A hire firm lends soil-working machines to orchard growers. It needs a remote-controlled tracked rotary tiller that works beneath low branches while the operator walks behind, clear of branches and thrown stones. By radio the operator steers, raises and lowers the tiller, and halts the machine.

Customers change weekly and few have had training. The machine meets roots, buried stones, dust and wet clay, is hosed down after each hire, and travels on a plant trailer. Orchards have no mains power. If the radio link fails, the machine must halt by itself, and it must stay put on a slope with its engine stopped. The firm's fitters want to renew worn parts in their own workshop. They already stock one pattern of tiller blade and one size of battery.

| Need | Target or limit |
|---|---|
| Yearly volume | 300 |
| Working width, over the outer blades | at least 550 mm |
| Working depth | at least 150 mm |
| Blade clearance when raised | at least 200 mm |
| Length × width × height | at most 3,200 × 1,250 × 1,200 mm |
| Mass | at most 1,000 kg |
| Speed in hard ground | at most 1.5 km/h |
| Travelling speed | 4 to 6 km/h |
| Mean ground pressure | at most 40 kPa |
| Turning circle, overall | at most 5 m |
| Parked, engine off | holds on 15° |
| Halt begins after link loss | within 0.5 s |
| Running time at full power | at least 4 h |
| Drive parts between renewals | 500 h |
| Blade shank | 25 × 10 mm, one M10 bolt |
| Battery | 12 V, JIS D23 |

---

**Power and weight**

The soil sets the power. A cut 550 mm wide and 150 mm deep at 1.5 km/h moves 0.034 m³/s. Taking 250 kJ/m³ for hard, dry ground, that is 8.6 kW before travel and losses. I choose a 14.7 kW single-cylinder diesel, which gives 64 N m at 2,200 rpm. Its cylinder lies flat, so the hood stays low. A battery drive would need 59 kWh for four hours, about 390 kg at 150 Wh/kg. The engine with its tank and cooler weighs 185 kg, so the machine would grow from about 880 kg to 1,085 kg before any motors. That breaks the limit.

The tracks are 180 mm wide, with 750 mm between the outer rollers: 8,630 N over 0.27 m² is 32 kPa. A 140 mm track would give 41 kPa. The engine sits at the front because the tiller hangs behind; about the rear rollers, 185 kg at about 0.8 m outweighs 155 kg at about 0.7 m.

The frame is two 60 × 80 × 5 mm box rails on cross members that reach out to the track beams. If the two 60 × 60 × 5 mm members carried everything, each end would see 2,160 N at 230 mm, or 30 MPa. All on one member it is 60 MPa, against 235 for S235.

**Getting power past the lift**

The tiller swings about a cross tube 505 mm above the ground. I put the first driven sprocket on that axis, so its chain keeps its length as the tiller lifts. The lift cylinder stands on the centre line, just where a straight chain case to the rotor would run. The drive therefore goes out along the upper tube, back through a case on the right, in through a lower tube, and down a central leg.

A side case reaching right down to the rotor would save one chain, but it would plough beside the outer blades, next to the trunks. The central leg leaves both ends free. It costs a strip 98 mm wide in the middle that no blade cuts. A welded-on wear shoe takes the rub there, and a V plate parts the thrown soil.

The rotor turns at 260 rpm, so full power without losses is 541 N m. On a 12-tooth, 25.4 mm pitch sprocket of 49 mm radius, the leg chain pulls 11 kN; the other two pull 9.4 kN. All three are heavy 16AH chains with acetal shoes on adjusting bolts. When a root stops the rotor, the main clutch slips at 180 N m, which raises the leg chain's pull to 15.5 kN. There is no separate overload clutch.

The 50 mm cylinder gives 31.4 kN at 16 MPa. Its lever about the pivot falls from 122 mm at the bottom to 72 mm at the top, so the worst moment is 2.27 kN m. An estimated 155 kg of tiller, taken as if it all hung at the rotor, needs 0.9 kN m. If the tiller jams under a root, each lower tube takes half the cylinder's force at 390 mm: 6.1 kN m on 80 × 6 mm tube is 255 MPa. S235 would yield, so the tubes are S355; their welds' fatigue is still to be worked out.

Eighteen bought blades bolt into welded holders with broached 26 × 11 mm sockets, which suit the firm's shank.

**Driving, steering and halting**

Three B-section belts, at 340 N effective pull each, halve the engine's speed into a dry clutch and one gearbox. At 2,200 rpm the gears give 1.3, 2.4 and 5.0 km/h, with reverse at 1.0. Hydrostatic track drive would allow turns on the spot, but 7.1 kN of pull, about where the tracks slip, is 9.9 kW at 5 km/h, and at 16 MPa that takes 37 l/min, against 9 l/min for the small pump I need anyway. Turning about a stopped track takes 4.35 m by geometry, and 5 m is allowed.

To steer, a cylinder pulls one final pinion out of its dogs, and the same valve applies that side's brake. With the 7.1 kN shared by both tracks, each pinion has 5 kN on its dogs and 3.4 kN on both its teeth and its bore. At a friction of 0.15, plus 0.3 kN from the return spring, it takes 2.1 kN to draw out, and the cylinder gives 2.8 kN at 5 MPa. With the whole pull on one track it would take 3.8 kN, and that pinion would stay in until the load eases. Steering then fails: before release the cylinder needs over 760 mm² of ring area, not 553.

The PTO pair has the highest tooth load: 191 N m on a 28.5 mm radius is 6.7 kN, or about 255 MPa root bending over 28 mm of face. With the clutch slipping it is 360 MPa, and 1,200 on the flanks; case-hardened 16MnCr5 endures about 430 and 1,500.

Springs apply the brakes and oil releases them. The machine drives only while one valve coil is live. A lost link, the stop button, a broken wire or the clutch lever drains that line: both brakes go on, and a small accumulator opens the clutch. The six valve coils, fuel solenoid and relay take about 12 A at 12 V, behind a 15 A fuse.

**Making three hundred a year**

The frame and tiller are sawn tube and laser-cut plate, MIG-welded in jigs. Welding pulls bearing seats out of line, so the roller hubs and most tube flanges are bored afterwards. The drum's two cheeks can't be reached then; they are turned first and have long necks to keep the weld away.

The gear case is sand-cast iron with 1.1° draft each way from a middle parting. Its open top lets gears in from above while shafts enter from the side, so the case needs no split through its bearings. Gears are turned, hobbed and hardened, and sliding teeth are pointed so that they find their gaps.

Hood and cowl are pressed from 1.5 mm DC01. Folded boxes would need no press tools, but their edges would catch branches. Engine, tracks, clutch, brakes, pump, valves, cylinders, chains and blades are bought.

The frame comes first, then valves and battery, gearbox, running gear, engine, tiller and bodywork. Hoses run under the engine to a valve block on the bulkhead, with loops beside the lift cylinder. For service, the leg and side case have bolted covers, and their chains are tightened from outside. The leg's cover comes off only after the rotor hood, the side case, the right half of the rotor and the right lower tube, so renewing that chain is a long job.

**Against the targets**

- Working width: met, 626 mm over the blades, less the 98 mm strip. The tracks run outside the blades, so each next pass rolls a mark into tilled soil. Whether that and the strip will do must be asked of the firm.
- Depth: met, 178 mm. Beyond about 150 mm the rotor hood's side plates begin to drag.
- Clearance: met, about 228 mm at the top of the lift.
- Size: met, 2,870 mm at the longest point of the lift's swing, 1,107 mm wide and 1,070 mm to the exhaust.
- Mass: 880 kg is an estimate, to be weighed.
- Speeds: met, 1.3 km/h in first and 5.0 km/h in third.
- Ground pressure: met as a mean, 32 kPa. The rear rollers carry more with the tiller raised.
- Turning: 4.35 m by geometry, about the middle of the stopped track; to be tested on soil.
- Slope: met. 15° asks 205 N m of two 250 N m brakes.
- Link loss: to be tested. The receiver is to drop the drive after 0.3 s, which leaves 0.2 s for the valves.
- Running time: about 20 litres at 4.4 l/h gives 4.5 h; to be tested.
- Renewals: to be tested. At unbroken full power the upper and input shafts' bearings pass; the rotor's, 73 mm apart, have yet to be worked out for blows on one side. The two chains pull the upper shaft opposite ways, so each of its bearings carries 9.4 kN × 309/234 = 12.4 kN, at which a 6207 would last only about 480 h. The one in the drum is a sealed 6307, rated at 33.5 kN: it lasts about 1,080 h, keeps out dust and water, and forgives a seat that can't be bored after welding. The outer one runs in the side case's oil, in a flange bored in line with the drum's seat, so it can be an NJ207 roller bearing, rated over twice as high as a 6207. The input shaft's right bearing takes about 6 kN from belts and gear at 1,100 rpm, where a 6206 would be hardly better. A 6306, rated at 26.7 kN, lasts about 1,300 h, and as a ball bearing it also takes the clutch's release thrust. Ordinary work is lighter, but a 12-tooth 16A chain is usually rated at about 6.5 kW at 260 rpm, for 15,000 h, not 14.7 kW. Its life must be calculated, then tested; the next size is 20A.
- Blades and battery: met.
- Dust, hosing, thrown stones and untrained users: to be tested, with the brakes wet too.
- Trailer: the frame still needs lashing eyes.
- Volume: the processes suit 300 a year; the press tools are not costed.

Some trade-offs remain. Gears, reverse and throttle are worked by hand at the machine. The rotor has no brake and runs down by itself, and nothing prevents reversing with it engaged. With the operator walking behind, that can't stay, and a safe halt counts as missed: before release, an interlock must let the rotor be driven only in a forward gear. At a halt the track brakes then stop the rotor through the gears; how quickly has to be tested before release too. What has to be worked out is how the interlock tells reverse from first gear: both lie on one shift rail, whose switch shows only neutral. The model doesn't have the interlock yet.

design.py (build123d, millimetres) builds the pieces and their assembly, and ends with product, the parts list, where each made piece names the folder of its shop programs. Its other words: bodies: what moves as one, the first standing still; joins: how the copies of a body hold; joints: a tree, each at 0 in the pose drawn; stops: copies that meet at the end of a range; loops: pins that close a linkage; couples: gears, screws, belts and cables; followers: pushed along until they touch; rolls: how it runs on the floor; springs: their two ends; cables: drawn only; order: each copy with the way it comes from, and how far; show: about six seconds of the product at work; along: threaded on before the wire is fixed; bends: pressed aside as the other moves; digs: goes into the ground; yearly: how many are made in a year; spec: the ratings, loads, sizes and flows of such a product; drives: what moves each axis. Part 1 of 5:

FILE: design.py
"""Remote-controlled crawler orchard tiller. x to the right, y forward, z up; y = 0 on the lift pivot."""

from functools import cache
from math import acos, asin, atan2, cos, degrees, dist, pi, prod, radians, sin, sqrt, tan

from build123d import *


def polar(radius, angle, centre=(0, 0)):
    return centre[0] + radius * cos(radians(angle)), centre[1] + radius * sin(radians(angle))


def heading(a, b):
    return degrees(atan2(b[1] - a[1], b[0] - a[0]))


def meeting(a, from_a, b, from_b):
    """The point at given distances from a and b, to the right of the line a to b."""
    span = dist(a, b)
    return polar(from_a, heading(a, b) - degrees(acos((from_a**2 + span**2 - from_b**2) / (2 * from_a * span))), a)


def bolt_circle(diameter, count, start=0, centre=(0, 0)):
    return [polar(diameter / 2, start + 360 * k / count, centre) for k in range(count)]


SIDES = (-1, 1)

# Running gear; pairs are (y, z)
TRACK_X, TRACK_WIDTH, TRACK_PITCH, TRACK_LINKS = 460, 180, 72, 39
CARCASS, LUG_HEIGHT, HORN_HEIGHT = 20, 20, 22
SPROCKET_TEETH, SPROCKET_THICK, SPROCKET_PILOT = 8, 20, 50
SPROCKET_R = SPROCKET_TEETH * TRACK_PITCH / (2 * pi)
SPROCKET_BOLTS = bolt_circle(76, 4, 45)
AXLE, IDLER, IDLER_D = (202, 305), (1232, 288), 164
ROLLER_D, ROLLER_PITCH, ROLLER_WEB, ROLLER_COLLAR = 170, 250, 50, 16
ROLLERS = [(320 + ROLLER_PITCH * k, LUG_HEIGHT + CARCASS + ROLLER_D / 2) for k in range(4)]
YOKE_HALF, YOKE_BACK, RECOIL = 30, 108, 15
GUIDE_LENGTH, SLIDER_LENGTH, ABUTMENT_BACK, SPRING_WASHER = 150, 180, 525, 8
TRACK_SPRING = dict(wire=16, outer=80, active_coils=7, free_length=209, fitted_length=190)  # 7 kN against its bolt

# Frame
BEAM_Y, BEAM_Z, BEAM_SECTION = (265, 1125), 130, (60, 80, 4)
RAIL_X, RAIL_Y, RAIL_Z, RAIL_SECTION = 200, (75, 1500), 210, (60, 80, 5)
BEAM_TOP, RAIL_TOP = BEAM_Z + BEAM_SECTION[1] / 2, RAIL_Z + RAIL_SECTION[1] / 2
CROSS_SECTION, GUIDE_SECTION, POST_SECTION = (60, 60, 5), (50, 50, 4.5), (40, 80, 4)
SLIDER_SECTION = (40, 40, 5)  # round-cornered bar, in a seamless guide
REAR_MEMBER = (RAIL_Y[0] - RAIL_SECTION[0] / 2, RAIL_Z)
TOWER_X, TOWER_THICK = 345, 12
TOWER_BOLTS = [(u, v) for u in (-50, 50) for v in (-25, 25)]
PAD_THICK, FOOT_Y, FOOT_BOLTS_Y = 15, (283, 492), (320, 465)
BED_THICK, BED_Y, ENGINE_BOLTS_X, BED_SLOT = 12, (990, 1310), (-120, 60), (-30, 28)
DECK_THICK, DECK_Y = 6, 1385
DECK_TOP, PAD_TOP = RAIL_TOP + DECK_THICK, RAIL_TOP + PAD_THICK
BULKHEAD_Y, BULKHEAD_THICK = 682, 4
HEAT_SHIELD_X, HEAT_SHIELD_Z, HEAT_SHIELD_SHEET = (-140, 120), (585, 805), 1
HEAT_SHIELD_SCREWS = [(x, z) for x in (-120, 100) for z in (600, 790)]

# Tiller
PIVOT, TILLER_HALF = (0, 505), 445
TUBE_D, TUBE_WALL = 80, 6
FLANGE_D, FLANGE_THICK, FLANGE_SPIGOT, FLANGE_SOCKET, FLANGE_PCD = 146, 12, 4, 22, 120
SEAT_FLOOR, SHOULDER_D = 13.3, 42  # a 6207 floats 0.3 in its flange; its shaft's shoulder sets it
CHAIN_PITCH, CHAIN_ROLLER, CHAIN_HUB, CHAIN_TOOTH = 25.4, 15.88, 56, 14.6  # ISO 606 16AH
SHOE_SIZE, SHOE_R, SHOE_SOCKET, SHOE_OFFSET, SHOE_BOLT = (70, 30, 15), 90, 18, 22, 90  # chain tensioners
SHOE_BRACKET_Z = 420
SMALL_TEETH, LARGE_TEETH = 12, 14
ARM_LENGTH, ARM_ANGLE = 240.5, 201
LEG_LENGTH, LEG_ANGLE, PTO_LENGTH = 354.8, 211, 304  # each chain has 1.5 of slack for its shoe to take up
LOWER = polar(ARM_LENGTH, ARM_ANGLE, PIVOT)
ROTOR = polar(LEG_LENGTH, LEG_ANGLE, LOWER)
PLATE, GASKET = 10, 1
DRUM_X, DRUM_PLUGS = (116, 200), [(150, 145), (190, 167)]  # plugs: x, angle
LEG_HALF, LEG_R, LEG_BAND, LEG_RIM, LEG_PILOT = 22, 90, 5, 11, TUBE_D + 0.05
LEG_FACE, WEAR_SHOE_ROOM = LEG_HALF + PLATE, 0.6
LEG_BOLT_R, LEG_PLUG = 80, (LEG_LENGTH - 110, 0)
LEG_BOLTS = [*((LEG_LENGTH * k / 4, LEG_BOLT_R * s) for k in range(5) for s in SIDES),
             *(polar(s * LEG_BOLT_R, a, (x, 0)) for s, x in zip(SIDES, (0, LEG_LENGTH)) for a in (-45, 0, 45))]
LEG_DOWELS = [(LEG_LENGTH / 8, -LEG_BOLT_R), (LEG_LENGTH * 7 / 8, LEG_BOLT_R)]
SIDE_CASE_R, SIDE_CASE_DEPTH, SIDE_CASE_WALL = 100, 94, 4
SIDE_CASE_PLUG = (ARM_LENGTH / 2, 76)  # filler and oil level
SIDE_CASE_BOLTS = [*(polar(85, a) for a in range(90, 271, 45)), *(polar(85, a, (ARM_LENGTH, 0)) for a in range(-90, 91, 45)),
                   *((ARM_LENGTH * k / 3, 85 * s) for k in (1, 2) for s in SIDES)]
PTO_CHAIN_X = DRUM_X[1] - FLANGE_SPIGOT - CHAIN_HUB / 2
SIDE_CHAIN_X = TILLER_HALF + FLANGE_SPIGOT + CHAIN_HUB / 2
SADDLE_X, SADDLE_WIDTH, SADDLE_DEPTH, SADDLE_BOLT, JOURNAL_D, SHELL_D = TOWER_X + TOWER_THICK / 2, 36, 62, 70, 88, 94
LIFT_FOOT, LIFT_EYE, LIFT_RANGE, CLEVIS_HALF = (42, 276), (-135, 520), (-22, 23), 11  # the blades go from 178 deep to 225 clear
CLEVIS_BASE_HALF, CLEVIS_BASE_THICK, EAR_EDGE = 78, 8, 22
CLEVIS_BOLTS = [(58 * s, -341) for s in SIDES]
ROTOR_TUBE_D, ROTOR_TUBE_X, ROTOR_PIN_X = 55, (60, 300), 79
BLADE_THICK, BLADE_BOLT_R, BLADE_SWEEP, BLADE_BEND, BLADE_BEVEL = 10, 58, 35, 50, 30
BLADE_X, BLADE_STAGGER = [104 + 22 * k for k in range(9)], 160
HOLDER_SECTION, HOLDER_SOCKET, HOLDER_SPAN = (35, 20, 5, 5), (26, 11), (20, 80)  # broached for the standard 25 x 10 shank
SHIELD_HALF, SHIELD_SIDE, SHIELD_SHEET, SHIELD_Z, SHIELD_Y = 325, 5, 3, 497, (-320, -550)
CLEVIS_BASE_Y = (-356, LOWER[0] - sqrt(LEG_R**2 - (SHIELD_Z + SHIELD_SHEET - LOWER[1]) ** 2))  # it butts against the leg's head
PANEL_WIDTH, PANEL_R, PANEL_ANGLE = 170, 580, 28
V_LENGTH, V_SLOPE = 134, 27
SHIELD_BOLTS = [(-305, 445), (-305, 375), (-250, 335)]
FLAP_HINGE, FLAP_STOP_R, FLAP_RANGE = (-785, 404), 86, 55
FLAP_EDGE, FLAP_WIDTH, FLAP_DEPTH, FLAP_SLOPE = (-1070, 247), 875, 200, 27

# Gearbox
MODULE, FINAL_MODULE, SHIFT, BACKLASH = 3, 4, 18, 0.2
INPUT_PAIR, FIRST_PAIR, SECOND_PAIR, THIRD_PAIR = (20, 30), (18, 42), (26, 34), (37, 23)
REVERSE_PAIR, CENTRE_PAIR, FINAL_PAIR, PTO_PAIR = (24, 18), (19, 52), (17, 51), (19, 46)
SELECTOR_SPLINE, END_SPLINE, LEG_SPLINE, CLUTCH_SPLINE = (23, 1.25), (32, 1), (38, 1), (35, 0.8)  # involute: teeth, module
SPLINE_RELIEF, SPLINE_BACKLASH, HUB_PILOT, HUB_PILOT_D = 12, 0.05, 7, 35.2
PTO = (PIVOT[0] + PTO_LENGTH, PIVOT[1])
SELECTOR = polar(MODULE * sum(PTO_PAIR) / 2, 0, PTO)
INPUT = polar(MODULE * sum(INPUT_PAIR) / 2, 40, SELECTOR)
COUNTER = polar(MODULE * sum(FIRST_PAIR) / 2, -90, SELECTOR)
REVERSE = meeting(COUNTER, MODULE * (REVERSE_PAIR[1] + FIRST_PAIR[1]) / 2, SELECTOR, MODULE * (REVERSE_PAIR[0] + FIRST_PAIR[0]) / 2)
STEERING = meeting(AXLE, FINAL_MODULE * sum(FINAL_PAIR) / 2, COUNTER, MODULE * sum(CENTRE_PAIR) / 2)
CASE_HALF, CASE_INSIDE, CASE_WALL, CASE_TOP, COVER_THICK, LID_THICK = 131, 117, 9, 644, 8, 6
SHOULDER_X, COVER_X, LID_TOP = CASE_HALF - 15, CASE_HALF + COVER_THICK, CASE_TOP + GASKET + LID_THICK
CASE_OUTLINE = [(203, CASE_TOP + 60), (203, 450, 20), (80, 400, 60), (80, 183, 70), (475, 183, 60), (523, 400, 100), (523, CASE_TOP + 60)]
COVER_SCREWS = [(232, 625), (330, 625), (500, 625), (502, 420), (465, 302), (300, 298), (310, 405), (232, 470)]
LID_SCREWS = [(124 * s, y) for s in SIDES for y in (225, 300, 505)]
CASE_EAR, CASE_EARS = 10, [(191, 458), (504, 262), (300, 172), (69, 355)]  # hardly thicker than the wall; for slinging and for clamping on the mill
DRAIN, BREATHER = (330, 212), (70, 470)
SHIFT_RAIL_D, SHIFT_RAIL_Z, SHIFT_RAIL_X, OVERTRAVEL = 14, 580, (-194, 146), 0.1
FORK_THICK, FORK_PAD, FORK_GROOVE, PAD_LENGTH = 8, 7.7, 8, 35
LOW_RAIL, HIGH_RAIL, PTO_RAIL = (SELECTOR[0], SHIFT_RAIL_Z), (SELECTOR[0] - 40, SHIFT_RAIL_Z), (PTO[0] - 40, SHIFT_RAIL_Z)
SHIFT_RAILS = (LOW_RAIL, HIGH_RAIL, PTO_RAIL)
STEERING_ROD, STEERING_STROKE = polar(dist(SELECTOR, LOW_RAIL), -10, STEERING), 10
STEERING_GUIDE_D, PRESS = 25, 0.04  # PRESS: what a ground seat stands over its reamed hole
REVERSE_SEAT, REVERSE_NOSE, REVERSE_LUG_X, REVERSE_LUG_R, REVERSE_SHIM = STEERING_GUIDE_D, 18, (-52.5, -38), 17, 1.2
REVERSE_PIN, REVERSE_BORE, REVERSE_BUSH, REVERSE_END, REVERSE_OIL_X = 20, 23, 25, -54, -83
STEERING_SPRING = dict(wire=4, outer=42, active_coils=4, free_length=58, fitted_length=40)
DOG_D, DOG_HEIGHT, DOG_GAP, DOG_RAMP = 52, 8, 80, 1
DOG_LEAD = DOG_GAP - 60.3  # how far a driving dog stands off the middle of its gap
RAMP_ANGLE, POINT_R = 30, 5.8  # lead-in of the dogs and of the sliding teeth
DETENT_WIDTH, DETENT_SCREWS = 25, [(295, SHIFT_RAIL_Z), (332, SHIFT_RAIL_Z)]
INTERLOCK_D, INTERLOCK_LENGTH, INTERLOCK_STROKE = 6, 28.1, 2.15
DETENT_X = -COVER_X - DETENT_WIDTH / 2
STOP_WIDTH, STOP_HALF, SWITCH_X, GEAR_NOTCH = 55, 20, DETENT_X - 2 * SHIFT, 1.5
THIMBLE_D, THIMBLE_LENGTH = 20, 37
SPOOL_GROOVE, SPOOL_SCREW, FINGER_OFFSET = 16, 31, 15.5
LEVER_Z, LEVER_D, LEVER_BEND, LEVER_SWING = LID_TOP + 14, 12, 24, 12
FINGER = LEVER_Z - SHIFT_RAIL_Z
SHIFT_ANGLE = degrees(asin(SHIFT / FINGER))
LOW_FORK_X, HIGH_FORK_X, PTO_FORK_X = -66, 15, 55  # the first two in neutral
LOW_ROCKER = (LOW_FORK_X + SPOOL_GROOVE, LOW_RAIL[0] + FINGER_OFFSET)
HIGH_ROCKER = (HIGH_FORK_X - SPOOL_GROOVE, HIGH_RAIL[0] - FINGER_OFFSET)
PTO_ROCKER = (-75, PTO_RAIL[0] - FINGER_OFFSET)

# Hand levers: pivots (x, y) and the centre lines of their rods
CLUTCH_LEVER, THROTTLE_LEVER, HAND_VALVE_Y = (-148, 470), (162, 410), 425
LOW_ROD = [(0, 0, 0), (0, 0, 155)]
HIGH_ROD = [(0, 0, 0), (0, 0, 222)]
PTO_ROD = [(0, 0, 0), (0, -90, 0), (-83, -135, 112)]
CLUTCH_ROD = [(0, 0, 0), (0, 0, 90), (-28, 0, 245), (-228, 0, 215)]
THROTTLE_ROD = [(0, 0, 0), (0, 0, 190)]
CLUTCH_ROD_D, CLUTCH_ROD_BEND = 16, 32
THROTTLE_ARM = 100  # pulls 21 of cable

# Engine and belts
CRANK, PUMP, ALTERNATOR = (1150, 470), (1460, 350), (1460, 540)
FLYWHEEL_X, GROOVE_PITCH = 198, 19  # ISO 4183 section B
GROOVES_X = [FLYWHEEL_X + 12 + GROOVE_PITCH * k for k in range(5)]
PULLEY_END = GROOVES_X[-1] + 12
ENGINE_PULLEY_D, CLUTCH_PULLEY_D, PUMP_PULLEY_D, ALTERNATOR_PULLEY_D = 125, 250, 125, 80
PULLEY_SCREWS, CLUTCH_SCREWS, RELEASE_SCREWS = bolt_circle(58, 4), bolt_circle(212, 6), bolt_circle(80, 3, 30)
CLUTCH_X, CLUTCH_STROKE = 225, 8
BRACKET_X, BRACKET_BOLTS, ACCESSORY_SCREWS = 165, [(255, 1420), (255, 1495)], [(0, -48), (0, 48)]
TANK_AT, TANK_SIZE, TANK_SHEET = (-115, 1458), (160, 120, 330), 2
TANK_BOLTS = [(-TANK_SIZE[0] / 2 - 20, 53), (TANK_SIZE[0] / 2 + 20, -17)]
TANK_FILLER, TANK_FILTER, TANK_DRAIN, RETURN_RISER = (-45, 0), (38, 0), (-20, 18), (50, 1416)
EXHAUST_D, EXHAUST_WALL, EXHAUST_LEAN, EXHAUST_SPAN, EXHAUST_GAP = 55, 2, 31, (-150, 115), 3
EXHAUST_SEAT = Plane((-68, 740, 957), x_dir=(0, 1, 0), z_dir=(-sin(radians(EXHAUST_LEAN)), 0, cos(radians(EXHAUST_LEAN))))  # where the pipe leaves the skin
INTAKE = (318, 790)

# Hood, cowl and panels
SKIN, BODY_X, NOSE_Y, SEAM_Y, SEAM_GAP, HOOD_RIM, HOOD_ROUND = 1.5, (-295, 335), 1560, 785, 5, 600, 130
CROWN_X, FORM_FOOT, FORM_TOP = sum(BODY_X) / 2, 540, 1030
SEAM_ROW = (962, 900, 124)  # each row of hood and cowl: y, then height of the crown, its radius, and the radius of the shoulder
HOOD_ROWS, NOSE_SLOPE = [(770, *SEAM_ROW), (990, 956, 1020, 146), (1210, 939, 1080, 170), (NOSE_Y - HOOD_ROUND - 30, 914, 1100, 180)], 9
HOOD_FLANKS = [(BODY_X[1], FORM_FOOT), (BODY_X[1], FORM_TOP), (BODY_X[0], FORM_TOP), (BODY_X[0], FORM_FOOT)]
FLANK_LINE = [(1700, HOOD_RIM), (1370, HOOD_RIM, 100), (1130, 660, 1500), (680, 735, 2500), (212, 752, 110), (200, 560)]  # the lower edge of hood and cowl, in one sweep
COWL_Y, COWL_RIM, COWL_ROUND, COWL_EDGE = 170, 598, 55, 45
COWL_ROWS = [
    (130, 805, 6000, 55), (190, 812, 6000, 55), (250, 817, 6000, 55), (310, 820, 5500, 55), (370, 824, 4500, 55), (430, 834, 3200, 56), (490, 856, 2100, 61),
    (550, 892, 1400, 74), (610, 931, 1050, 95), (670, 955, 930, 114), (730, 961, 900, 123), (790, *SEAM_ROW)]
COWL_BACK = [(211, 880), (COWL_Y, 670, 200), (COWL_Y, 500)]
COWL_FLANKS = [(394, FORM_FOOT), (310, FORM_TOP), *HOOD_FLANKS[2:]]
RECESS_LINE = [(672, 1000), (590, 794, 16), (232, 789, 45), (187, 674, 20), (120, 620)]  # dash, deck, rear face, ledge
RECESS_WALLS, RECESS_FLOOR_R, RECESS_RIM_R = [((-186, 200, 790), (-176, 600, 790), (-194, 600, 930)), ((276, 200, 790), (250, 600, 930), (232, 600, 790))], 11, 8
COWL_BOLTS = [(-90, 620), (80, 620)]
COOLER_CAP, FUEL_CAP, FUEL_OVAL = (-145, 870), (80, 1060), (146, 138)
GRILLE_Y, GRILLE_SHEET = 1385, 3
PANEL_Y, PANEL_FOOT, GUARD_TOP = (642, NOSE_Y - HOOD_ROUND - 10), 330, 702
PANEL_SCREWS = [(660, 420), (660, 680), (1400, 420), (1400, 570)]
SIDE_FRAME_D, SIDE_FRAME_WALL, SIDE_FRAME_BEND, SIDE_FRAME_CORNERS = 20, 2, 45, [(905, 452), (905, 600), (262, 695), (262, 452)]
COWL_SCREWS = [(660, 758), (660, 790)]
HINGES_X, HINGE_OFFSET, LATCH, LATCH_REACH = (-100, 140), 7, (960, 660), 55
LATCH_POCKET, HOOD_GAP, HOOD_PRESS = 1.5, 3, 0.2  # the hood is pressed 0.2 degrees onto its buffers to free the hooks
STRUT_X, STRUT_FOOT, STRUT_EYE, HOOD_SWING = 310, (1410, 310), (1290, 670), 70
GUARD_SCREWS = [(622, 440), (622, 570)]

# Electrics
BATTERY_AT, BATTERY_SIZE, TRAY_THICK = (-204, 802), (173, 232, 204), 3  # JIS D23
BATTERY_TOP, BATTERY_ROD_Y, CLAMP_HOOK = RAIL_TOP + TRAY_THICK + BATTERY_SIZE[2], 936, 26
BOX_AT, VALVE_AT, ACCUMULATOR_AT, RELAY_AT = (-212, 645), (10, 675), (25, 692), (-172, 478)  # (x, z) on the bulkhead
BOX_SCREWS, VALVE_SCREWS, CLAMP_SCREW = [(0, -114), (0, 114)], [(-105, 0), (105, 0)], (BATTERY_AT[0], 485)
BOARD_SIZE, TERMINALS_X, TERMINAL_Y = (100, 150, 1.6), (-32, -12, 20.5), -67
AERIAL_SOCKET = (35, 46)
BOARD_HOLES = [(45 * s, v) for s in SIDES for v in (-70, 0, 70)]
BOX_LID_SCREWS = [(58 * s, 84 * t) for s in SIDES for t in SIDES]

# Standard parts
PITCH = {3: 0.5, 4: 0.7, 6: 1, 8: 1.25, 10: 1.5, 12: 1.75, 16: 2}
HEXAGON = {6: (10, 4), 8: (13, 5.3), 10: (16, 6.4), 12: (18, 7.5), 16: (24, 10)}  # across flats, head height
NUT = {6: (5.2, 7), 8: (6.8, 9.2), 10: (8.4, 11.4), 12: (10.8, 14.4), 16: (14.8, 19.6)}  # plain, with nylon insert
WELD_NUT = {6: (8, 11, 5), 8: (10.5, 14, 6.5), 10: (12.5, 17, 8)}  # DIN 929: hole, across flats, height
BEARING = {6004: (20, 42, 12), 6205: (25, 52, 15), 6207: (35, 72, 17), 6306: (30, 72, 19), 6307: (35, 80, 21)}
BEARING |= {"6205 2RS": BEARING[6205], "NJ205": BEARING[6205], "NJ207": BEARING[6207]}
KEY = {30: (8, 7, 4)}  # DIN 6885: width, height, depth in the shaft
HUB_KEYWAY, K6 = 3.3, 0.012  # K6: what a bearing seat stands over its size
KEY_SEATS = {"input": (30, [(90, 40)]), "counter": (30, [(-18, 180)])}  # shaft diameter, then (middle, length) of each key


# ---------------------------------------------------------------- sketches and features

def outline(points, plane=Plane.XY):
    """A polygon; a third number rounds that corner."""
    with BuildSketch() as sketch:
        Polygon(*[p[:2] for p in points], align=None)
        for p in points:
            if len(p) > 2:
                fillet(sketch.vertices().sort_by_distance((p[0], p[1], 0))[0], p[2])
    return sketch.sketch.moved(plane.location)


def corner_turn(a, b, c):
    return (heading(b[:2], c[:2]) - heading(a[:2], b[:2]) + 180) % 360 - 180


def beside(line, gap):
    """The line that runs at a gap to the left of an open line with rounded corners."""
    moved = [polar(gap, heading(line[0], line[1]) + 90, line[0])]
    for a, b, c in zip(line, line[1:], line[2:]):
        turn = corner_turn(a, b, c)
        corner = polar(gap / cos(radians(turn / 2)), heading(a, b) + 90 + turn / 2, b)
        moved.append((*corner, *(r - gap if turn > 0 else r + gap for r in b[2:])))
    return [*moved, polar(gap, heading(line[-2], line[-1]) + 90, line[-1])]


def folded(line, thick, radius, plane=Plane.XY):
    """The section of a bent sheet that lies to the left of a line; radius is the inside one."""
    bends = [(*b, radius + thick * (corner_turn(a, b, c) > 0)) for a, b, c in zip(line, line[1:], line[2:])]
    face = [line[0], *bends, line[-1]]
    return outline(face + beside(face, thick)[::-1], plane)


def stepped(start, outside, inside=0, edge=0.5):
    """The half section of a turned piece: steps of (diameter, z where it ends), every outer corner chamfered."""
    def run(steps):
        starts = [start, *(z for _, z in steps)]
        return [(d / 2, z) for (d, end), begin in zip(steps, starts) for z in (begin, end)]
    corners = run(outside) + run(inside if isinstance(inside, list) else [(inside, outside[-1][1])])[::-1]
    points = []
    for a, b, c in zip(corners[-1:] + corners, corners, corners[1:] + corners[:1]):
        if edge and b[0] and corner_turn(a, b, c) > 0 and min(dist(a, b), dist(b, c)) > 2 * edge:
            points += [polar(edge, heading(b, a), b), polar(edge, heading(b, c), b)]
        else:
            points.append(b)
    return outline(points, Plane.XZ)


def stadium(length, radius):
    with BuildSketch() as sketch:
        with Locations((length / 2, 0)):
            SlotCenterToCenter(length, 2 * radius)
    return sketch.sketch


def window(x0, x1, y0, y1, radius, plane=Plane.XY):
    return outline([(x0, y0, radius), (x1, y0, radius), (x1, y1, radius), (x0, y1, radius)], plane)


def box_section(width, height, wall):
    with BuildSketch() as sketch:
        RectangleRounded(width, height, 2 * wall)
        RectangleRounded(width - 2 * wall, height - 2 * wall, wall, mode=Mode.SUBTRACT)
    return sketch.sketch


def discs(diameter, centres=((0, 0),), plane=Plane.XY, bore=0):
    with BuildSketch() as sketch:
        with Locations(*centres):
            Circle(diameter / 2)
            if bore:
                Circle(bore / 2, mode=Mode.SUBTRACT)
    return sketch.sketch.moved(plane.location)


def holes(diameter, centres=((0, 0),), plane=Plane.XY, span=(-2000, 2000)):
    """Holes along the plane's normal, right through unless a span is given."""
    extrude(discs(diameter, centres, plane.offset(span[0])), span[1] - span[0], mode=Mode.SUBTRACT)


def boss(diameter, span, centres=((0, 0),), plane=Plane.XY, bore=0):
    extrude(discs(diameter, centres, plane.offset(span[0]), bore), span[1] - span[0])


def block(xs, ys, zs, radius=0, mode=Mode.ADD):
    with BuildPart(mode=Mode.PRIVATE) as lump:
        with Locations((xs[0], ys[0], zs[0])):
            Box(xs[1] - xs[0], ys[1] - ys[0], zs[1] - zs[0], align=Align.MIN)
        if radius:
            fillet(lump.edges(), radius)
    add(lump.part, mode=mode)


def hexagon(across_flats, z=0):
    with BuildSketch(Plane.XY.offset(z)) as sketch:
        RegularPolygon(across_flats / 2, 6, major_radius=False)
    return sketch.sketch


def tip_d(teeth, module=MODULE):
    return module * (teeth + 2)


def flank(teeth, module, backlash):
    """(radius, half the tooth's angle) up a 20 degree involute flank."""
    pitch_r, pressure = module * teeth / 2, radians(20)
    base_r = pitch_r * cos(pressure)
    low, high = max(base_r, pitch_r - 1.25 * module), pitch_r + module
    at_base = (pi * module / 2 - backlash) / (2 * pitch_r) + tan(pressure) - pressure
    radii = [low + (high - low) * f for f in (0, 0.1, 0.35, 0.65, 1)]
    return [(r, degrees(at_base - tan(acos(base_r / r)) + acos(base_r / r))) for r in radii]


def under_teeth(teeth, module=MODULE):
    """The diameter on which a ring of teeth is built."""
    return module * (teeth - 2.5) - 0.4


def add_teeth(teeth, span, module=MODULE, phase=0, backlash=BACKLASH):
    """A ring of spur teeth, 2.25 modules deep; a tooth points along phase."""
    root_r, step, side = module * (teeth / 2 - 1.25), 360 / teeth, flank(teeth, module, backlash)
    arcs = [side[:3], side[2:]] if teeth < 20 else [side[::2]]
    (foot_r, foot), (tip_r, tip) = side[0], side[-1]
    flare, edges = degrees(0.27 * module / root_r) * (teeth < 20), []
    below = [(root_r, foot + flare)] * (foot_r > root_r) + [(root_r + 0.35 * module, foot)] * (flare > 0) + side[:1]
    for middle in (phase + k * step for k in range(teeth)):
        for s in SIDES:
            edges += [Edge.make_three_point_arc(*(polar(r, middle + s * a) for r, a in arc)) for arc in arcs]
            edges += [Edge.make_line(*(polar(r, middle + s * a) for r, a in run)) for run in zip(below, below[1:])]
        edges.append(Edge.make_line(polar(tip_r, middle - tip), polar(tip_r, middle + tip)))
        edges.append(Edge.make_line(polar(root_r, middle + foot + flare), polar(root_r, middle + step - foot - flare)))
    ring = Face(Wire.combine(edges)[0], [Wire.make_circle(under_teeth(teeth, module) / 2 - 0.7)])
    extrude(ring.moved(Pos(0, 0, span[0])), span[1] - span[0], dir=(0, 0, 1))


def meshed(centre, teeth, phase, other, other_teeth):
    """The angle of a tooth of the other gear when the two are in mesh."""
    line = heading(centre, other)
    return line + 180 + ((line - phase) * teeth + 180) / other_teeth


def add_spline(spline, span):
    add_teeth(spline[0], span, spline[1], backlash=SPLINE_BACKLASH)


def spline_pilot(spline):
    """The bore that the broach starts from."""
    teeth, module = spline
    return module * (teeth - 2) - 0.25


def spline_bore(spline=SELECTOR_SPLINE):
    """Corners of the broached bore for an involute spline, with room for the quench; the selector's slides."""
    teeth, module = spline
    (_, low), _, (mid_r, mid), _, (top_r, top) = flank(teeth, module, -0.28 if spline == SELECTOR_SPLINE else -0.14)
    side = [(spline_pilot(spline) / 2 + 0.2, low), (mid_r, mid), (top_r + 0.2, top)]
    tooth = [(r, -a) for r, a in side] + side[::-1]
    return [polar(r, a + 360 * k / teeth) for k in range(teeth) for r, a in tooth]


def cut_spline_bore(spline=SELECTOR_SPLINE):
    extrude(outline(spline_bore(spline)), 600, both=True, mode=Mode.SUBTRACT)


def tap_end(z, way):
    """The M12 hole for the bolt that keeps a hub on a shaft's end; way points into the shaft."""
    for diameter, depth in ((12, 26), (10.2, 32)):
        holes(diameter, span=sorted((z, z + way * depth)))


def cut_keyway(bore):
    block((0, bore / 2 + HUB_KEYWAY), (-KEY[bore][0] / 2, KEY[bore][0] / 2), (-600, 600), mode=Mode.SUBTRACT)


def key_outline(shaft_d, middle, length):
    width, _, depth = KEY[shaft_d]
    with BuildSketch(Plane.YZ.offset(shaft_d / 2 - depth)) as sketch:
        with Locations((0, middle)):
            SlotOverall(length, width, rotation=90)
    return sketch.sketch


def cut_key_seats(shaft):
    shaft_d, seats = KEY_SEATS[shaft]
    for middle, length in seats:
        extrude(key_outline(shaft_d, middle, length), 10, mode=Mode.SUBTRACT)


def cut_dogs(floor, way, phase=0):
    """Leaves three dogs standing on a hub's end, ramped along both top edges."""
    setback = DOG_RAMP / tan(radians(RAMP_ANGLE)) / sin(radians(DOG_GAP / 2))
    for middle in (phase, phase + 120, phase + 240):
        gap = [(0, 0), *(polar(42, middle + s * DOG_GAP / 2) for s in SIDES)]
        extrude(outline(gap, Plane.XY.offset(floor)), way * DOG_HEIGHT, mode=Mode.SUBTRACT)
        ramp = Vector(*polar(-setback, middle), way * DOG_RAMP)
        extrude(outline(gap, Plane.XY.offset(floor + way * (DOG_HEIGHT - DOG_RAMP))), 1.5 * ramp.length, dir=ramp.normalized(), mode=Mode.SUBTRACT)


def belt_half_width(above_pitch):
    return 7 + above_pitch * tan(radians(18))


def cut_belt_grooves(pitch_d, places):
    for z in places:
        groove = [(pitch_d / 2 + h, z + s * belt_half_width(h)) for h, s in ((-11, -1), (5, -1), (5, 1), (-11, 1))]
        revolve(outline(groove, Plane.XZ), Axis.Z, mode=Mode.SUBTRACT)


def cut_flange_seats(centres, hole_d, pilot_d=TUBE_D + 0.3):
    """The pilot hole and bolt circle that a tube flange sits on."""
    holes(pilot_d, centres)
    holes(hole_d, [p for centre in centres for p in bolt_circle(FLANGE_PCD, 6, 0, centre)])


def wraps(wheels):
    """(centre, radius, angle on, angle off) for a loop that runs anticlockwise round wheels of (centre, radius)."""
    off = [heading(a, b) - degrees(acos((r - s) / dist(a, b))) for (a, r), (b, s) in zip(wheels, wheels[1:] + wheels[:1])]
    return [(c, r, off[k - 1], off[k - 1] + (off[k] - off[k - 1]) % 360) for k, (c, r) in enumerate(wheels)]


def loop_outline(wheels, grow, z=0):
    arcs = [[polar(r + grow, a, c) for a in (on, (on + off) / 2, off)] for c, r, on, off in wraps(wheels)]
    with BuildSketch(Plane.XY.offset(z)) as sketch:
        with BuildLine():
            for arc, following in zip(arcs, arcs[1:] + arcs[:1]):
                ThreePointArc(*arc)
                Line(arc[2], following[0])
        make_face()
    return sketch.sketch


def bent_rod(line, diameter=LEVER_D, radius=LEVER_BEND, bore=0):
    with BuildPart() as rod:
        with BuildLine() as path:
            if len(line) > 2:
                FilletPolyline(*line, radius=radius)
            else:
                Line(*line)
        sweep(discs(diameter, plane=Plane(line[0], z_dir=Vector(line[1]) - Vector(line[0])), bore=bore), path.line)
    return rod.part


def sawn(section, length):
    with BuildPart() as bar:
        extrude(section, length)
    return bar.part


def turned(start, outside, inside=0, edge=0.5):
    with BuildPart() as piece:
        revolve(stepped(start, outside, inside, edge), Axis.Z)
    return piece.part


def coil(spring):
    return sawn(discs(spring["outer"], bore=spring["outer"] - 2 * spring["wire"]), spring["fitted_length"])


# ---------------------------------------------------------------- hood, cowl and panels

def crowned(rows, flanks, depth, right_shoulder=None):
    """The outlines across hood or cowl, at a depth under the sloping top."""
    sections, (low, high, *left) = [], beside(flanks, depth)
    foot = polar((FORM_FOOT - low[1]) / sin(radians(heading(low, high))), heading(low, high), low)
    for before, (y, top, crown, shoulder), after in zip(rows[:1] + rows, rows, rows[1:] + rows[-1:]):
        sink = depth / cos(radians(heading(before, after))) - depth
        with BuildSketch() as sketch:
            add(outline([foot, high, *left]))
            with Locations((CROWN_X, top - crown - sink)):
                Circle(crown - depth, mode=Mode.INTERSECT)
            for corner, radius in zip(sketch.vertices().sort_by(Axis.Y)[-2:].sort_by(Axis.X), (shoulder, right_shoulder or shoulder)):
                fillet(sketch.vertices().sort_by_distance(corner)[0], radius - depth)
        sections.append(sketch.sketch.moved(Plane.XZ.offset(-y).location))
    return sections


@cache
def hood_form(depth):
    """The hood's shape at a depth under its outer face."""
    sections = crowned(HOOD_ROWS, HOOD_FLANKS, depth)
    with BuildPart() as form:
        extrude(sections[-1], 2 * HOOD_ROUND, dir=(0, *polar(1, -NOSE_SLOPE)))
        split(bisect_by=Plane.XZ.offset(depth - NOSE_Y))
        split(bisect_by=Plane.XY.offset(FORM_FOOT))
        fillet([e for e in form.faces().sort_by(Axis.Y)[-1].edges() if e.center().Z > FORM_FOOT + 1], HOOD_ROUND - depth)
        loft(sections)
    return form.part


def under_flank(gap=0):
    """Corners of all that lies below the flank's edge, at a gap."""
    line = beside(FLANK_LINE, gap)
    return [*line, (line[-1][0], PANEL_FOOT), (line[0][0], PANEL_FOOT)]


def oval(centre, width, length):
    """The sides and the corner radius of an oval opening."""
    x, y = tuple(centre)[:2]
    return x - width / 2, x + width / 2, y - length / 2, y + length / 2, min(width, length) / 2 - 1


FUEL_OPENING = oval(FUEL_CAP, *FUEL_OVAL)
LATCH_STUD = (LATCH[0], LATCH[1] + LATCH_REACH)
HOOD_NOTCH, COWL_NOTCH = (INTAKE[0] - 100, 500, 600, INTAKE[1] + 110, 70), (INTAKE[0] - 100, 500, INTAKE[1] - 75, 1000, 70)  # round the air cleaner


def make_hood():
    with BuildPart() as hood:
        add(hood_form(0))
        add(hood_form(SKIN), mode=Mode.SUBTRACT)
        block((-400, 400), (0, SEAM_Y + SEAM_GAP), (0, 1100), mode=Mode.SUBTRACT)
        extrude(outline(under_flank(), Plane.YZ), 400, both=True, mode=Mode.SUBTRACT)
        for opening in (HOOD_NOTCH, FUEL_OPENING):
            extrude(window(*opening), 1100, mode=Mode.SUBTRACT)
        holes(6.2, [LATCH_STUD], Plane.YZ)
        holes(8.5, [STRUT_EYE], Plane.YZ, (0, 400))
    return hood.part


def make_strut_pad():
    """Spreads the gas spring's load over the hood's skin."""
    with BuildPart() as pad:
        extrude(window(-35, 35, -25, 25, 8), GRILLE_SHEET)
        holes(8.5)
    return pad.part


def cowl_recess(depth):
    """What is sunk between the shoulders for dash, deck and rear face."""
    line, walls = beside(RECESS_LINE, depth), [Plane(a, z_dir=(Vector(b) - Vector(a)).cross(Vector(c) - Vector(a))).offset(-depth) for a, b, c in RECESS_WALLS]
    with BuildPart() as recess:
        extrude(outline([*line, (line[-1][0], line[0][1])], Plane.YZ), 400, both=True)
        for wall in walls:
            split(bisect_by=wall)
        sides = [f for f in recess.faces() if abs(f.normal_at().X) > 0.9]
        fillet([e for f in sides for e in f.edges() if e.center().Y > line[-1][0] + 1 and e.center().Z < line[0][1] - 1], RECESS_FLOOR_R + depth)
    return recess.part


@cache
def cowl_form(depth):
    """The cowl's shape at a depth under its outer face: two shoulders sweep up beside the deck, as buttresses to the dash."""
    sections, recess, back = crowned(COWL_ROWS, COWL_FLANKS, depth, COWL_ROUND), cowl_recess(depth), beside(COWL_BACK, depth)
    with BuildPart() as form:
        loft(sections)
        extrude(outline([*back, (0, back[-1][1]), (0, back[0][1])], Plane.YZ), 500, both=True, mode=Mode.SUBTRACT)
        fillet([e for e in form.edges(Select.NEW) if e.center().Z > FORM_FOOT + 1], COWL_EDGE - depth)
        add(recess, mode=Mode.SUBTRACT)
        fillet(form.edges(Select.NEW), RECESS_RIM_R - depth)
    return form.part


def on_cowl(line, index, x, z):
    """The plane on the cowl's outer face at x and z, on the straight that follows a corner of its line."""
    (y1, z1), (y0, z0) = line[index][:2], line[index + 1][:2]
    return Plane((x, y0 + (y1 - y0) * (z - z0) / (z1 - z0), z), x_dir=(1, 0, 0), z_dir=(0, z0 - z1, y1 - y0))


GAUGE_SEAT, KEY_SEAT, NOTICE_SEAT = on_cowl(RECESS_LINE, 0, 32, 856), on_cowl(RECESS_LINE, 0, 160, 868), on_cowl(RECESS_LINE, 0, -74, 863)
STOP_SEAT, LAMP_SEAT, DATA_SEAT = on_cowl(COWL_BACK, 0, -226, 722), on_cowl(COWL_BACK, 1, -226, 676), on_cowl(RECESS_LINE, 2, 176, 721)
AERIAL_SEAT = on_cowl(RECESS_LINE, 1, 198, 793.4)
COWL_SEATS = [(52, GAUGE_SEAT), (22, KEY_SEAT), (22, STOP_SEAT), (12, LAMP_SEAT), (10, AERIAL_SEAT)]
DECK_SLOTS = [(LOW_ROCKER[0] - 54, LOW_ROCKER[0] + 54, LOW_ROCKER[1] - 10, LOW_ROCKER[1] + 10),
              (HIGH_ROCKER[0] - 48, HIGH_ROCKER[0] + 64, HIGH_ROCKER[1] - 24, HIGH_ROCKER[1] + 24),
              *((x - 16, x + 16, y - 46, y + 16) for x, y in (CLUTCH_LEVER, THROTTLE_LEVER))]
PTO_SLOT, CHAIN_NOTCH = (-104, 50, 680, 710, 14), (133, 312, 500, 648, 6)
VENT_SLOT = oval((-165, 744), 94, 56)  # lets the silencer's heat out
EXHAUST_OPENING = oval(EXHAUST_SEAT.origin, round(EXHAUST_D / cos(radians(EXHAUST_LEAN))) + 2 * EXHAUST_GAP, EXHAUST_D + 2 * EXHAUST_GAP)


def slot_radius(x0, x1, y0, y1):
    return min(x1 - x0, y1 - y0) / 2 - 1


def make_cowl():
    with BuildPart() as cowl:
        add(cowl_form(0))
        add(cowl_form(SKIN), mode=Mode.SUBTRACT)
        block((-400, 500), (0, SEAM_Y), (COWL_RIM, 1000), mode=Mode.INTERSECT)
        extrude(outline(under_flank(), Plane.YZ.offset(BODY_X[0])), 45, both=True, mode=Mode.SUBTRACT)
        for opening in (COWL_NOTCH, VENT_SLOT, EXHAUST_OPENING):
            extrude(window(*opening), 1100, mode=Mode.SUBTRACT)
        for opening in (PTO_SLOT, CHAIN_NOTCH):
            extrude(window(*opening, Plane.XZ), -230, mode=Mode.SUBTRACT)
        for slot in DECK_SLOTS:
            extrude(window(*slot, slot_radius(*slot)), 1000, mode=Mode.SUBTRACT)
        for diameter, seat in COWL_SEATS:
            holes(diameter + 0.4, plane=seat, span=(-10, 10))
        holes(9, COWL_BOLTS, Plane.XZ, (-230, 0))
        holes(7, COWL_SCREWS, Plane.YZ, (-400, 0))
    return cowl.part


def make_data_plate():
    return sawn(window(-73, 73, -42, 42, 14), 1)


def make_notice_plate():
    return sawn(window(-38, 38, -61, 61, 4), 1)


def side_panel(shape, openings):
    """Its top edge follows the flank's sweep."""
    with BuildPart() as panel:
        extrude(outline(shape), SKIN)
        extrude(outline(under_flank(HOOD_GAP)), SKIN, mode=Mode.INTERSECT)
        for opening in openings:
            extrude(opening, SKIN, mode=Mode.SUBTRACT)
        holes(7, PANEL_SCREWS)
        holes(6.4, [LATCH])
    return panel.part


SIDE_FRAME_LINE = [(PANEL_SCREWS[0][0] + 0.5, SIDE_FRAME_CORNERS[0][1]), *SIDE_FRAME_CORNERS, (PANEL_SCREWS[0][0] - 0.5, SIDE_FRAME_CORNERS[0][1])]


def make_side_panel():
    """A post behind the bulkhead parts its opening."""
    (post, front), (back, sill) = PANEL_Y, (v - 30 for v in SIDE_FRAME_CORNERS[-1])
    edge = beside([SIDE_FRAME_LINE[0], *((*corner, SIDE_FRAME_BEND) for corner in SIDE_FRAME_CORNERS), SIDE_FRAME_LINE[-1]], 6)
    with BuildSketch() as opening:
        add(outline(edge[1:-1]))
        add(window(post, BULKHEAD_Y + BULKHEAD_THICK, 0, 1000, 1), mode=Mode.SUBTRACT)
    return side_panel([(back, sill, 60), (post - 50, sill, 40), (post, PANEL_FOOT, 20), (front, PANEL_FOOT, 6), (front, 800), (back, 800)], [opening.sketch])


def make_side_frame():
    """A ring of tube, stitch-welded round the side panel's opening."""
    return bent_rod([(*point, 0) for point in SIDE_FRAME_LINE], SIDE_FRAME_D, SIDE_FRAME_BEND, SIDE_FRAME_D - 2 * SIDE_FRAME_WALL)


def make_belt_guard():
    back, front = PANEL_Y
    shape = [(back, PANEL_FOOT, 6), (front, PANEL_FOOT, 6), (front, GUARD_TOP), (back, GUARD_TOP, 6)]
    return side_panel(shape, [window(y, y + 8, 470, 570, 3) for y in range(1040, 1340, 30)])


def make_pulley_guard():
    """Covers the belts' nip on the clutch pulley."""
    with BuildPart() as guard:
        extrude(outline([(320, 412, 120), (641, 412, 6), (641, 695, 6), (320, 695, 120)]), 3)
        holes(7, GUARD_SCREWS)
    return guard.part


def make_latch_hook():
    """Swings over the stud on the hood, which the buffers then lift into the pocket."""
    with BuildPart() as hook:
        extrude(window(-13, 13, -40, LATCH_REACH + 14, 8), 3)
        extrude(window(-5.7, 30, LATCH_REACH - 9.5, LATCH_REACH + 5 - LATCH_POCKET, 5), 3, mode=Mode.SUBTRACT)
        holes(11.6, [(0, LATCH_REACH - 0.8)])
        holes(6.3)
    return hook.part


def make_latch_stud():
    return turned(-10, [(6, -2), (4.4, 0), (10, 6), (16, 9)], edge=0.3)


GUARD_SHEET, GUARD_R, GUARD_DROP, GUARD_TAIL, GUARD_WAIST = 2, 85, 32, 22, (60, 150)  # it clears the drum's screws as the tiller lifts


def make_chain_guard():
    """The bright strip over the PTO chain; its tail curls down over the drum."""
    top, left, right = PIVOT[1] + GUARD_R, DRUM_START, sum(DRUM_X) - DRUM_START
    setback = GUARD_R * tan(radians(GUARD_DROP / 2))
    knee = (PIVOT[0] - setback, top)
    tail = polar(setback + GUARD_TAIL, 180 + GUARD_DROP, knee)
    with BuildPart() as guard:
        extrude(folded([tail, knee, (215, top)], GUARD_SHEET, GUARD_R, Plane.YZ.offset(left)), right - left, dir=(1, 0, 0))
        extrude(outline([(left, GUARD_WAIST[0]), (COVER_X + 7, GUARD_WAIST[1], 30), (COVER_X + 7, 400), (left, 400)]), 1000, mode=Mode.SUBTRACT)
        extrude(folded([(COVER_X, 640), (COVER_X, top), (right, top)], GUARD_SHEET, 2, Plane.XZ.offset(-215)), -130)
        holes(9, COVER_SCREWS[:2], Plane.YZ)
        holes(8, [(left + 22, 14), (right - 22, 14)], Plane((0, *tail), x_dir=(1, 0, 0), z_dir=(0, *polar(1, 90 + GUARD_DROP))), (-5, 5))
    return guard.part


def make_exhaust_pipe():
    with BuildPart() as pipe:
        boss(EXHAUST_D, EXHAUST_SPAN, bore=EXHAUST_D - 2 * EXHAUST_WALL)
    return pipe.part


# ---------------------------------------------------------------- tiller

def flange_section(neck=28, spigot_d=TUBE_D, seat=(72, SEAT_FLOOR)):
    """Spigot, seat for a bearing (a 6207 unless given), seat for a 62 seal, and a socket for the tube."""
    return stepped(-FLANGE_SPIGOT, [(spigot_d, 0), (FLANGE_D, FLANGE_THICK), (90, neck)], [seat, (62, FLANGE_SOCKET), (TUBE_D + 0.4, neck)])


def make_tube_flange():
    with BuildPart() as flange:
        revolve(flange_section(), Axis.Z)
        holes(11, bolt_circle(FLANGE_PCD, 6))
    return flange.part


def make_drum_cheek():
    """Turned to size before welding: the long neck keeps the tube's seam away from the seats."""
    with BuildPart() as cheek:
        revolve(flange_section(42, 90, (BEARING[6307][1], DRUM_BEARING_BACK + 0.3)), Axis.Z)
    return cheek.part


def cross_tube(face_to_face):
    return sawn(discs(TUBE_D, bore=TUBE_D - 2 * TUBE_WALL), face_to_face - 2 * FLANGE_SOCKET)


def make_upper_tube_left():
    return cross_tube(TILLER_HALF + DRUM_X[0])


def make_upper_tube_right():
    return cross_tube(TILLER_HALF - DRUM_X[1])


def make_lower_tube():
    return cross_tube(TILLER_HALF - LEG_FACE)


def rolled(radius, thick, angle, width):
    with BuildPart() as shell:
        revolve(outline([(radius, 0), (radius + thick, 0), (radius + thick, width), (radius, width)], Plane.XZ), Axis.Z, angle)
    return shell.part


DRUM_START, DRUM_TURN, DRUM_SHEET = DRUM_X[0] - FLANGE_THICK + 4, 100, 5
DRUM_PLUG_SEATS = [Plane((*polar(FLANGE_D / 2 + DRUM_SHEET, angle - DRUM_TURN), x - DRUM_START), z_dir=polar(1, angle - DRUM_TURN)) for x, angle in DRUM_PLUGS]


def drum_blank():
    return rolled(FLANGE_D / 2, DRUM_SHEET, 190, sum(DRUM_X) - 2 * DRUM_START)


def make_drum_band():
    """Two screws close the holes through which the chain is oiled."""
    blank = drum_blank()
    with BuildPart() as band:
        add(blank)
        for seat in DRUM_PLUG_SEATS:
            holes(8, plane=seat, span=(-10, 5))
    return band.part


def make_pivot_journal():
    half = SADDLE_WIDTH / 2 + 0.7
    return turned(-half - 5, [(96, -half), (JOURNAL_D - 0.5, half), (96, half + 5)], TUBE_D + 0.4)


def arm_plate(radius, hole_d):
    with BuildPart() as plate:
        extrude(stadium(ARM_LENGTH, radius), PLATE)
        cut_flange_seats([(0, 0), (ARM_LENGTH, 0)], hole_d)
    return plate.part


def make_end_plate():
    return arm_plate(82, 11)


def make_side_case_back():
    blank = arm_plate(SIDE_CASE_R + 4, 10)
    with BuildPart() as plate:
        add(blank)
        holes(16, [SIDE_CASE_PLUG])
    return plate.part


def case_band(length, outside_r, thick, width, chain_z=None):
    """Half of a chain case's wall; two are butt-welded. The one round the driven sprocket takes the tensioner's nut."""
    with BuildPart() as band:
        extrude(stadium(length, outside_r), width)
        extrude(stadium(length, outside_r - thick), width, mode=Mode.SUBTRACT)
        split(bisect_by=Plane.YZ.offset(length / 2), keep=Keep.BOTTOM)
        if chain_z:
            holes(WELD_NUT[10][0], [(length / 2 - SHOE_OFFSET, chain_z)], Plane.XZ, (0, 200))
    return band.part


def make_side_case_band():
    return case_band(ARM_LENGTH, SIDE_CASE_R, SIDE_CASE_WALL, SIDE_CASE_DEPTH)


def make_side_case_nose():
    return case_band(ARM_LENGTH, SIDE_CASE_R, SIDE_CASE_WALL, SIDE_CASE_DEPTH, SIDE_CHAIN_X - TILLER_HALF - PLATE)


def side_case_plate(radius, thick, hole_d, opening=0):
    with BuildPart() as plate:
        extrude(stadium(ARM_LENGTH, radius), thick)
        if opening:
            extrude(stadium(ARM_LENGTH, opening), thick, mode=Mode.SUBTRACT)
        holes(hole_d, SIDE_CASE_BOLTS)
    return plate.part


def make_side_case_rim():
    return side_case_plate(SIDE_CASE_R - SIDE_CASE_WALL - 0.2, 8, 6, 75)


def make_side_case_gasket():
    return side_case_plate(SIDE_CASE_R, GASKET, 7, 75)


def make_side_case_cover():
    return side_case_plate(SIDE_CASE_R, 3, 7)


def leg_side():
    extrude(stadium(LEG_LENGTH, LEG_R), PLATE)
    cut_flange_seats([(0, 0), (LEG_LENGTH, 0)], 10, LEG_PILOT)
    holes(16, [LEG_PLUG])


def make_leg_plate():
    with BuildPart() as plate:
        leg_side()
    return plate.part


def make_leg_cover():
    with BuildPart() as cover:
        leg_side()
        holes(9, LEG_BOLTS)
        holes(6, LEG_DOWELS)
    return cover.part


def make_leg_band():
    return case_band(LEG_LENGTH, LEG_R, LEG_BAND, 2 * LEG_HALF - LEG_RIM)


def make_leg_nose():
    return case_band(LEG_LENGTH, LEG_R, LEG_BAND, 2 * LEG_HALF - LEG_RIM, LEG_HALF)


def make_leg_rim():
    with BuildPart() as flange:
        extrude(stadium(LEG_LENGTH, LEG_R), LEG_RIM)
        extrude(stadium(LEG_LENGTH, 2 * LEG_BOLT_R - LEG_R), LEG_RIM, mode=Mode.SUBTRACT)
        holes(8, LEG_BOLTS)
        holes(6, LEG_DOWELS)
    return flange.part


def make_wear_shoe():
    """Takes the rub of the uncut strip of soil off the leg's oil wall."""
    return case_band(240, LEG_R + WEAR_SHOE_ROOM + LEG_BAND, LEG_BAND, 2 * LEG_HALF)


def make_lift_ear():
    """Sits on the leg's head, with its heel on the clevis base."""
    (y, z), heel, base = LIFT_EYE, CLEVIS_BASE_Y[1] - 12, SHIELD_Z + SHIELD_SHEET + CLEVIS_BASE_THICK
    with BuildPart() as ear:
        extrude(outline([(heel, base), (LOWER[0], base), polar(LEG_R - 10, 28, LOWER), (y + EAR_EDGE, z - EAR_EDGE, 10), (y + EAR_EDGE, z + EAR_EDGE, 5), (heel, z + EAR_EDGE, 5)]), PLATE)
        holes(2 * LEG_R, [LOWER])
        holes(20.3, [LIFT_EYE])
    return ear.part


def make_clevis_base():
    """Ties the ears and the leg's head to the top of the rotor hood."""
    with BuildPart() as base:
        extrude(window(-CLEVIS_BASE_HALF, CLEVIS_BASE_HALF, *CLEVIS_BASE_Y, 8), CLEVIS_BASE_THICK)
        holes(12, CLEVIS_BOLTS)
    return base.part


def make_lift_pin():
    grip = 2 * (CLEVIS_HALF + PLATE) + 0.5
    return turned(-5, [(28, 0), (19.9, grip), (9.4, grip + 3.5), (12, grip + 22)])


def chain_radius(teeth):
    return CHAIN_PITCH / 2 / sin(pi / teeth)

def sprocket_outline(teeth):
    """ISO 606 teeth; a roller seat lies on +x."""
    pitch_r, seat_r, step = chain_radius(teeth), CHAIN_ROLLER / 2 + 0.2, 360 / teeth
    with BuildSketch() as sketch:
        with BuildLine():
            for k in range(teeth):
                a = k * step
                seat = [polar(seat_r, a + 180 + turn, polar(pitch_r, a)) for turn in (55, 0, -55)]
                tips = [polar(pitch_r + 6, a + turn) for turn in (2 - step / 2, step / 2 - 2, step / 2 + 2)]
                Line(tips[0], seat[0])
                ThreePointArc(*seat)
                Polyline(seat[2], tips[1], tips[2])
        make_face()
    return sketch.sketch


def chain_sprocket(teeth, spline, bores):
    half = bores[-1][1]
    with BuildPart() as sprocket:
        extrude(sprocket_outline(teeth), CHAIN_TOOTH / 2, both=True)
        holes(50)
        revolve(stepped(-half, [(46, 1.5 - half), (56, half - 1.5), (46, half)], bores), Axis.Z)
        cut_spline_bore(spline)
    return sprocket.part


END_BORES = [(HUB_PILOT_D, HUB_PILOT - CHAIN_HUB / 2), (spline_pilot(END_SPLINE), CHAIN_HUB / 2)]


def make_chain_sprocket():
    return chain_sprocket(SMALL_TEETH, END_SPLINE, END_BORES)


def make_large_chain_sprocket():
    return chain_sprocket(LARGE_TEETH, END_SPLINE, END_BORES)


def make_leg_sprocket():
    """Floats 0.4 between the leg's two bearings."""
    return chain_sprocket(SMALL_TEETH, LEG_SPLINE, [(spline_pilot(LEG_SPLINE), CHAIN_HUB / 2 - 0.2)])


def end_spline(chain_x, way, pilot=HUB_PILOT - 1):
    """Where the bearing seat ends in a sprocket's hub, and the span of the spline beyond it; the shaft stops 1 short of the hub's face."""
    step = chain_x - way * (CHAIN_HUB / 2 - pilot)
    return step, sorted((step + way * SPLINE_RELIEF, chain_x + way * (CHAIN_HUB / 2 - 1)))


SIDE_STEP, SIDE_SPAN = end_spline(SIDE_CHAIN_X, 1)
DRUM_STEP, DRUM_SPAN = end_spline(PTO_CHAIN_X, -1)
PTO_STEP, PTO_SPAN = end_spline(PTO_CHAIN_X, 1, HUB_PILOT)
LEG_SPAN, END_CORE, LEG_CORE = (-CHAIN_HUB / 2, CHAIN_HUB / 2), under_teeth(*END_SPLINE), under_teeth(*LEG_SPLINE)
BEARING_BACK, DRUM_BEARING_BACK = (BEARING[number][2] - FLANGE_SPIGOT for number in (6207, 6307))


def make_upper_shaft():
    with BuildPart() as shaft:
        revolve(stepped(DRUM_SPAN[0], [(END_CORE, DRUM_STEP), (35 + K6, DRUM_X[1] + DRUM_BEARING_BACK), (SHOULDER_D, TILLER_HALF - BEARING_BACK),
                                       (35 + K6, SIDE_STEP), (END_CORE, SIDE_SPAN[1])]), Axis.Z)
        tap_end(DRUM_SPAN[0], 1)
        tap_end(SIDE_SPAN[1], -1)
        for span in (DRUM_SPAN, SIDE_SPAN):
            add_spline(END_SPLINE, span)
    return shaft.part


COUPLING_X, COUPLING_HALF = 105, 48


def make_leg_shaft():
    """Runs in the two bearings of the leg's head."""
    step, end = COUPLING_X - COUPLING_HALF, COUPLING_X - 1
    with BuildPart() as shaft:
        revolve(stepped(-step, [(35 + K6, LEG_SPAN[0]), (LEG_CORE, LEG_SPAN[1]), (35 + K6, step), (END_CORE, end)]), Axis.Z)
        add_spline(LEG_SPLINE, LEG_SPAN)
        add_spline(END_SPLINE, (step + SPLINE_RELIEF, end))
    return shaft.part


def make_spline_coupling():
    """Packed with grease; its play takes up the welded beam's errors of length and line."""
    with BuildPart() as sleeve:
        revolve(stepped(0.4 - COUPLING_HALF, [(48, COUPLING_HALF - 0.4)], spline_pilot(END_SPLINE)), Axis.Z)
        cut_spline_bore(END_SPLINE)
    return sleeve.part


def make_lower_shaft():
    start, step = COUPLING_X + 1, COUPLING_X + COUPLING_HALF
    with BuildPart() as shaft:
        revolve(stepped(start, [(END_CORE, step), (35, TILLER_HALF - 30), (SHOULDER_D, TILLER_HALF - BEARING_BACK),
                                (35 + K6, SIDE_STEP), (END_CORE, SIDE_SPAN[1])]), Axis.Z)
        tap_end(SIDE_SPAN[1], -1)
        for span in ((start, step - SPLINE_RELIEF), SIDE_SPAN):
            add_spline(END_SPLINE, span)
    return shaft.part


def make_rotor_shaft():
    with BuildPart() as shaft:
        revolve(stepped(-200, [(34.8, -ROTOR_TUBE_X[0]), (35 + K6, LEG_SPAN[0]), (LEG_CORE, LEG_SPAN[1]), (35 + K6, ROTOR_TUBE_X[0]), (34.8, 200)], edge=1), Axis.Z)
        holes(12.2, [(0, s * ROTOR_PIN_X) for s in SIDES], Plane.XZ)
        add_spline(LEG_SPLINE, LEG_SPAN)
    return shaft.part


def make_rotor_tube():
    with BuildPart() as tube:
        boss(ROTOR_TUBE_D, ROTOR_TUBE_X, bore=35)
        holes(12.2, [(0, ROTOR_PIN_X)], Plane.XZ)
    return tube.part


def make_seal_guard():
    """Keeps mud and grass off the rotor's seal."""
    start = ROTOR_TUBE_X[0]
    return turned(start - 8, [(99, start + 5)], [(92, start + 1), (ROTOR_TUBE_D + 0.3, start + 5)])


def make_blade_holder():
    width, height, _, corner = HOLDER_SECTION
    with BuildPart() as holder:
        with BuildSketch(Plane.YZ.offset(HOLDER_SPAN[0])):
            RectangleRounded(width, height, corner)
            Rectangle(*HOLDER_SOCKET, mode=Mode.SUBTRACT)
        extrude(amount=HOLDER_SPAN[1] - HOLDER_SPAN[0])
        holes(ROTOR_TUBE_D)
        holes(10.5, [(BLADE_BOLT_R, 0)])
    return holder.part


def shoe_blank():
    """Its crown, at the origin, bears on the chain's rollers between the link plates."""
    length, height, width = SHOE_SIZE
    with BuildPart() as shoe:
        extrude(window(-length / 2, length / 2, -10, height, 3), width / 2, both=True)
        extrude(discs(2 * SHOE_R, [(0, SHOE_R)]), width, both=True, mode=Mode.INTERSECT)
    return shoe.part


def make_chain_shoe():
    blank = shoe_blank()
    with BuildPart() as shoe:
        add(blank)
        holes(10.2, plane=Plane.XZ, span=(-SHOE_SIZE[1], SHOE_SOCKET - SHOE_SIZE[1]))
    return shoe.part


BLADE_KNEE, BLADE_STRAIGHT, BLADE_TIP, BLADE_WIDTH, BLADE_LAND = (112, -12.5), 98, 70, 46, 2


def blade_blank():
    """Lies along +x from its knee, with the swept-back cutting edge on y = 0 and the tip bent up."""
    def on_shank(radius, across):
        return polar(across - BLADE_KNEE[1], 90 - BLADE_SWEEP, polar(radius - BLADE_KNEE[0], -BLADE_SWEEP))
    corner = (BLADE_STRAIGHT, 0)
    with BuildPart() as blade:
        extrude(folded([(-120, 0), corner, polar(BLADE_TIP, BLADE_BEND, corner)], BLADE_THICK, 35, Plane.XZ), -100)
        plan = [on_shank(32, -12.5), (0, 0, 40), (200, 0), (200, BLADE_WIDTH), (60, BLADE_WIDTH, 40), (*on_shank(100, 12.5), 25), on_shank(32, 12.5)]
        extrude(outline(plan), 100, mode=Mode.INTERSECT)
        holes(10.5, [on_shank(BLADE_BOLT_R, 0)])
    return blade.part


def make_right_blade():
    rise = BLADE_THICK - BLADE_LAND
    wedge = [(rise / tan(radians(BLADE_BEVEL)), 0), (0, rise), (0, 0)]
    with BuildPart() as blade:
        add(blade_blank())
        for angle in (0, BLADE_BEND):
            along = Plane((BLADE_STRAIGHT, 0, 0), x_dir=(0, 1, 0), z_dir=(cos(radians(angle)), 0, sin(radians(angle))))
            extrude(outline(wedge, along), 200, both=True, mode=Mode.SUBTRACT)
    return blade.part


def make_left_blade():
    right = make_right_blade()
    with BuildPart() as blade:
        mirror(right, Plane.XZ)
    return blade.part
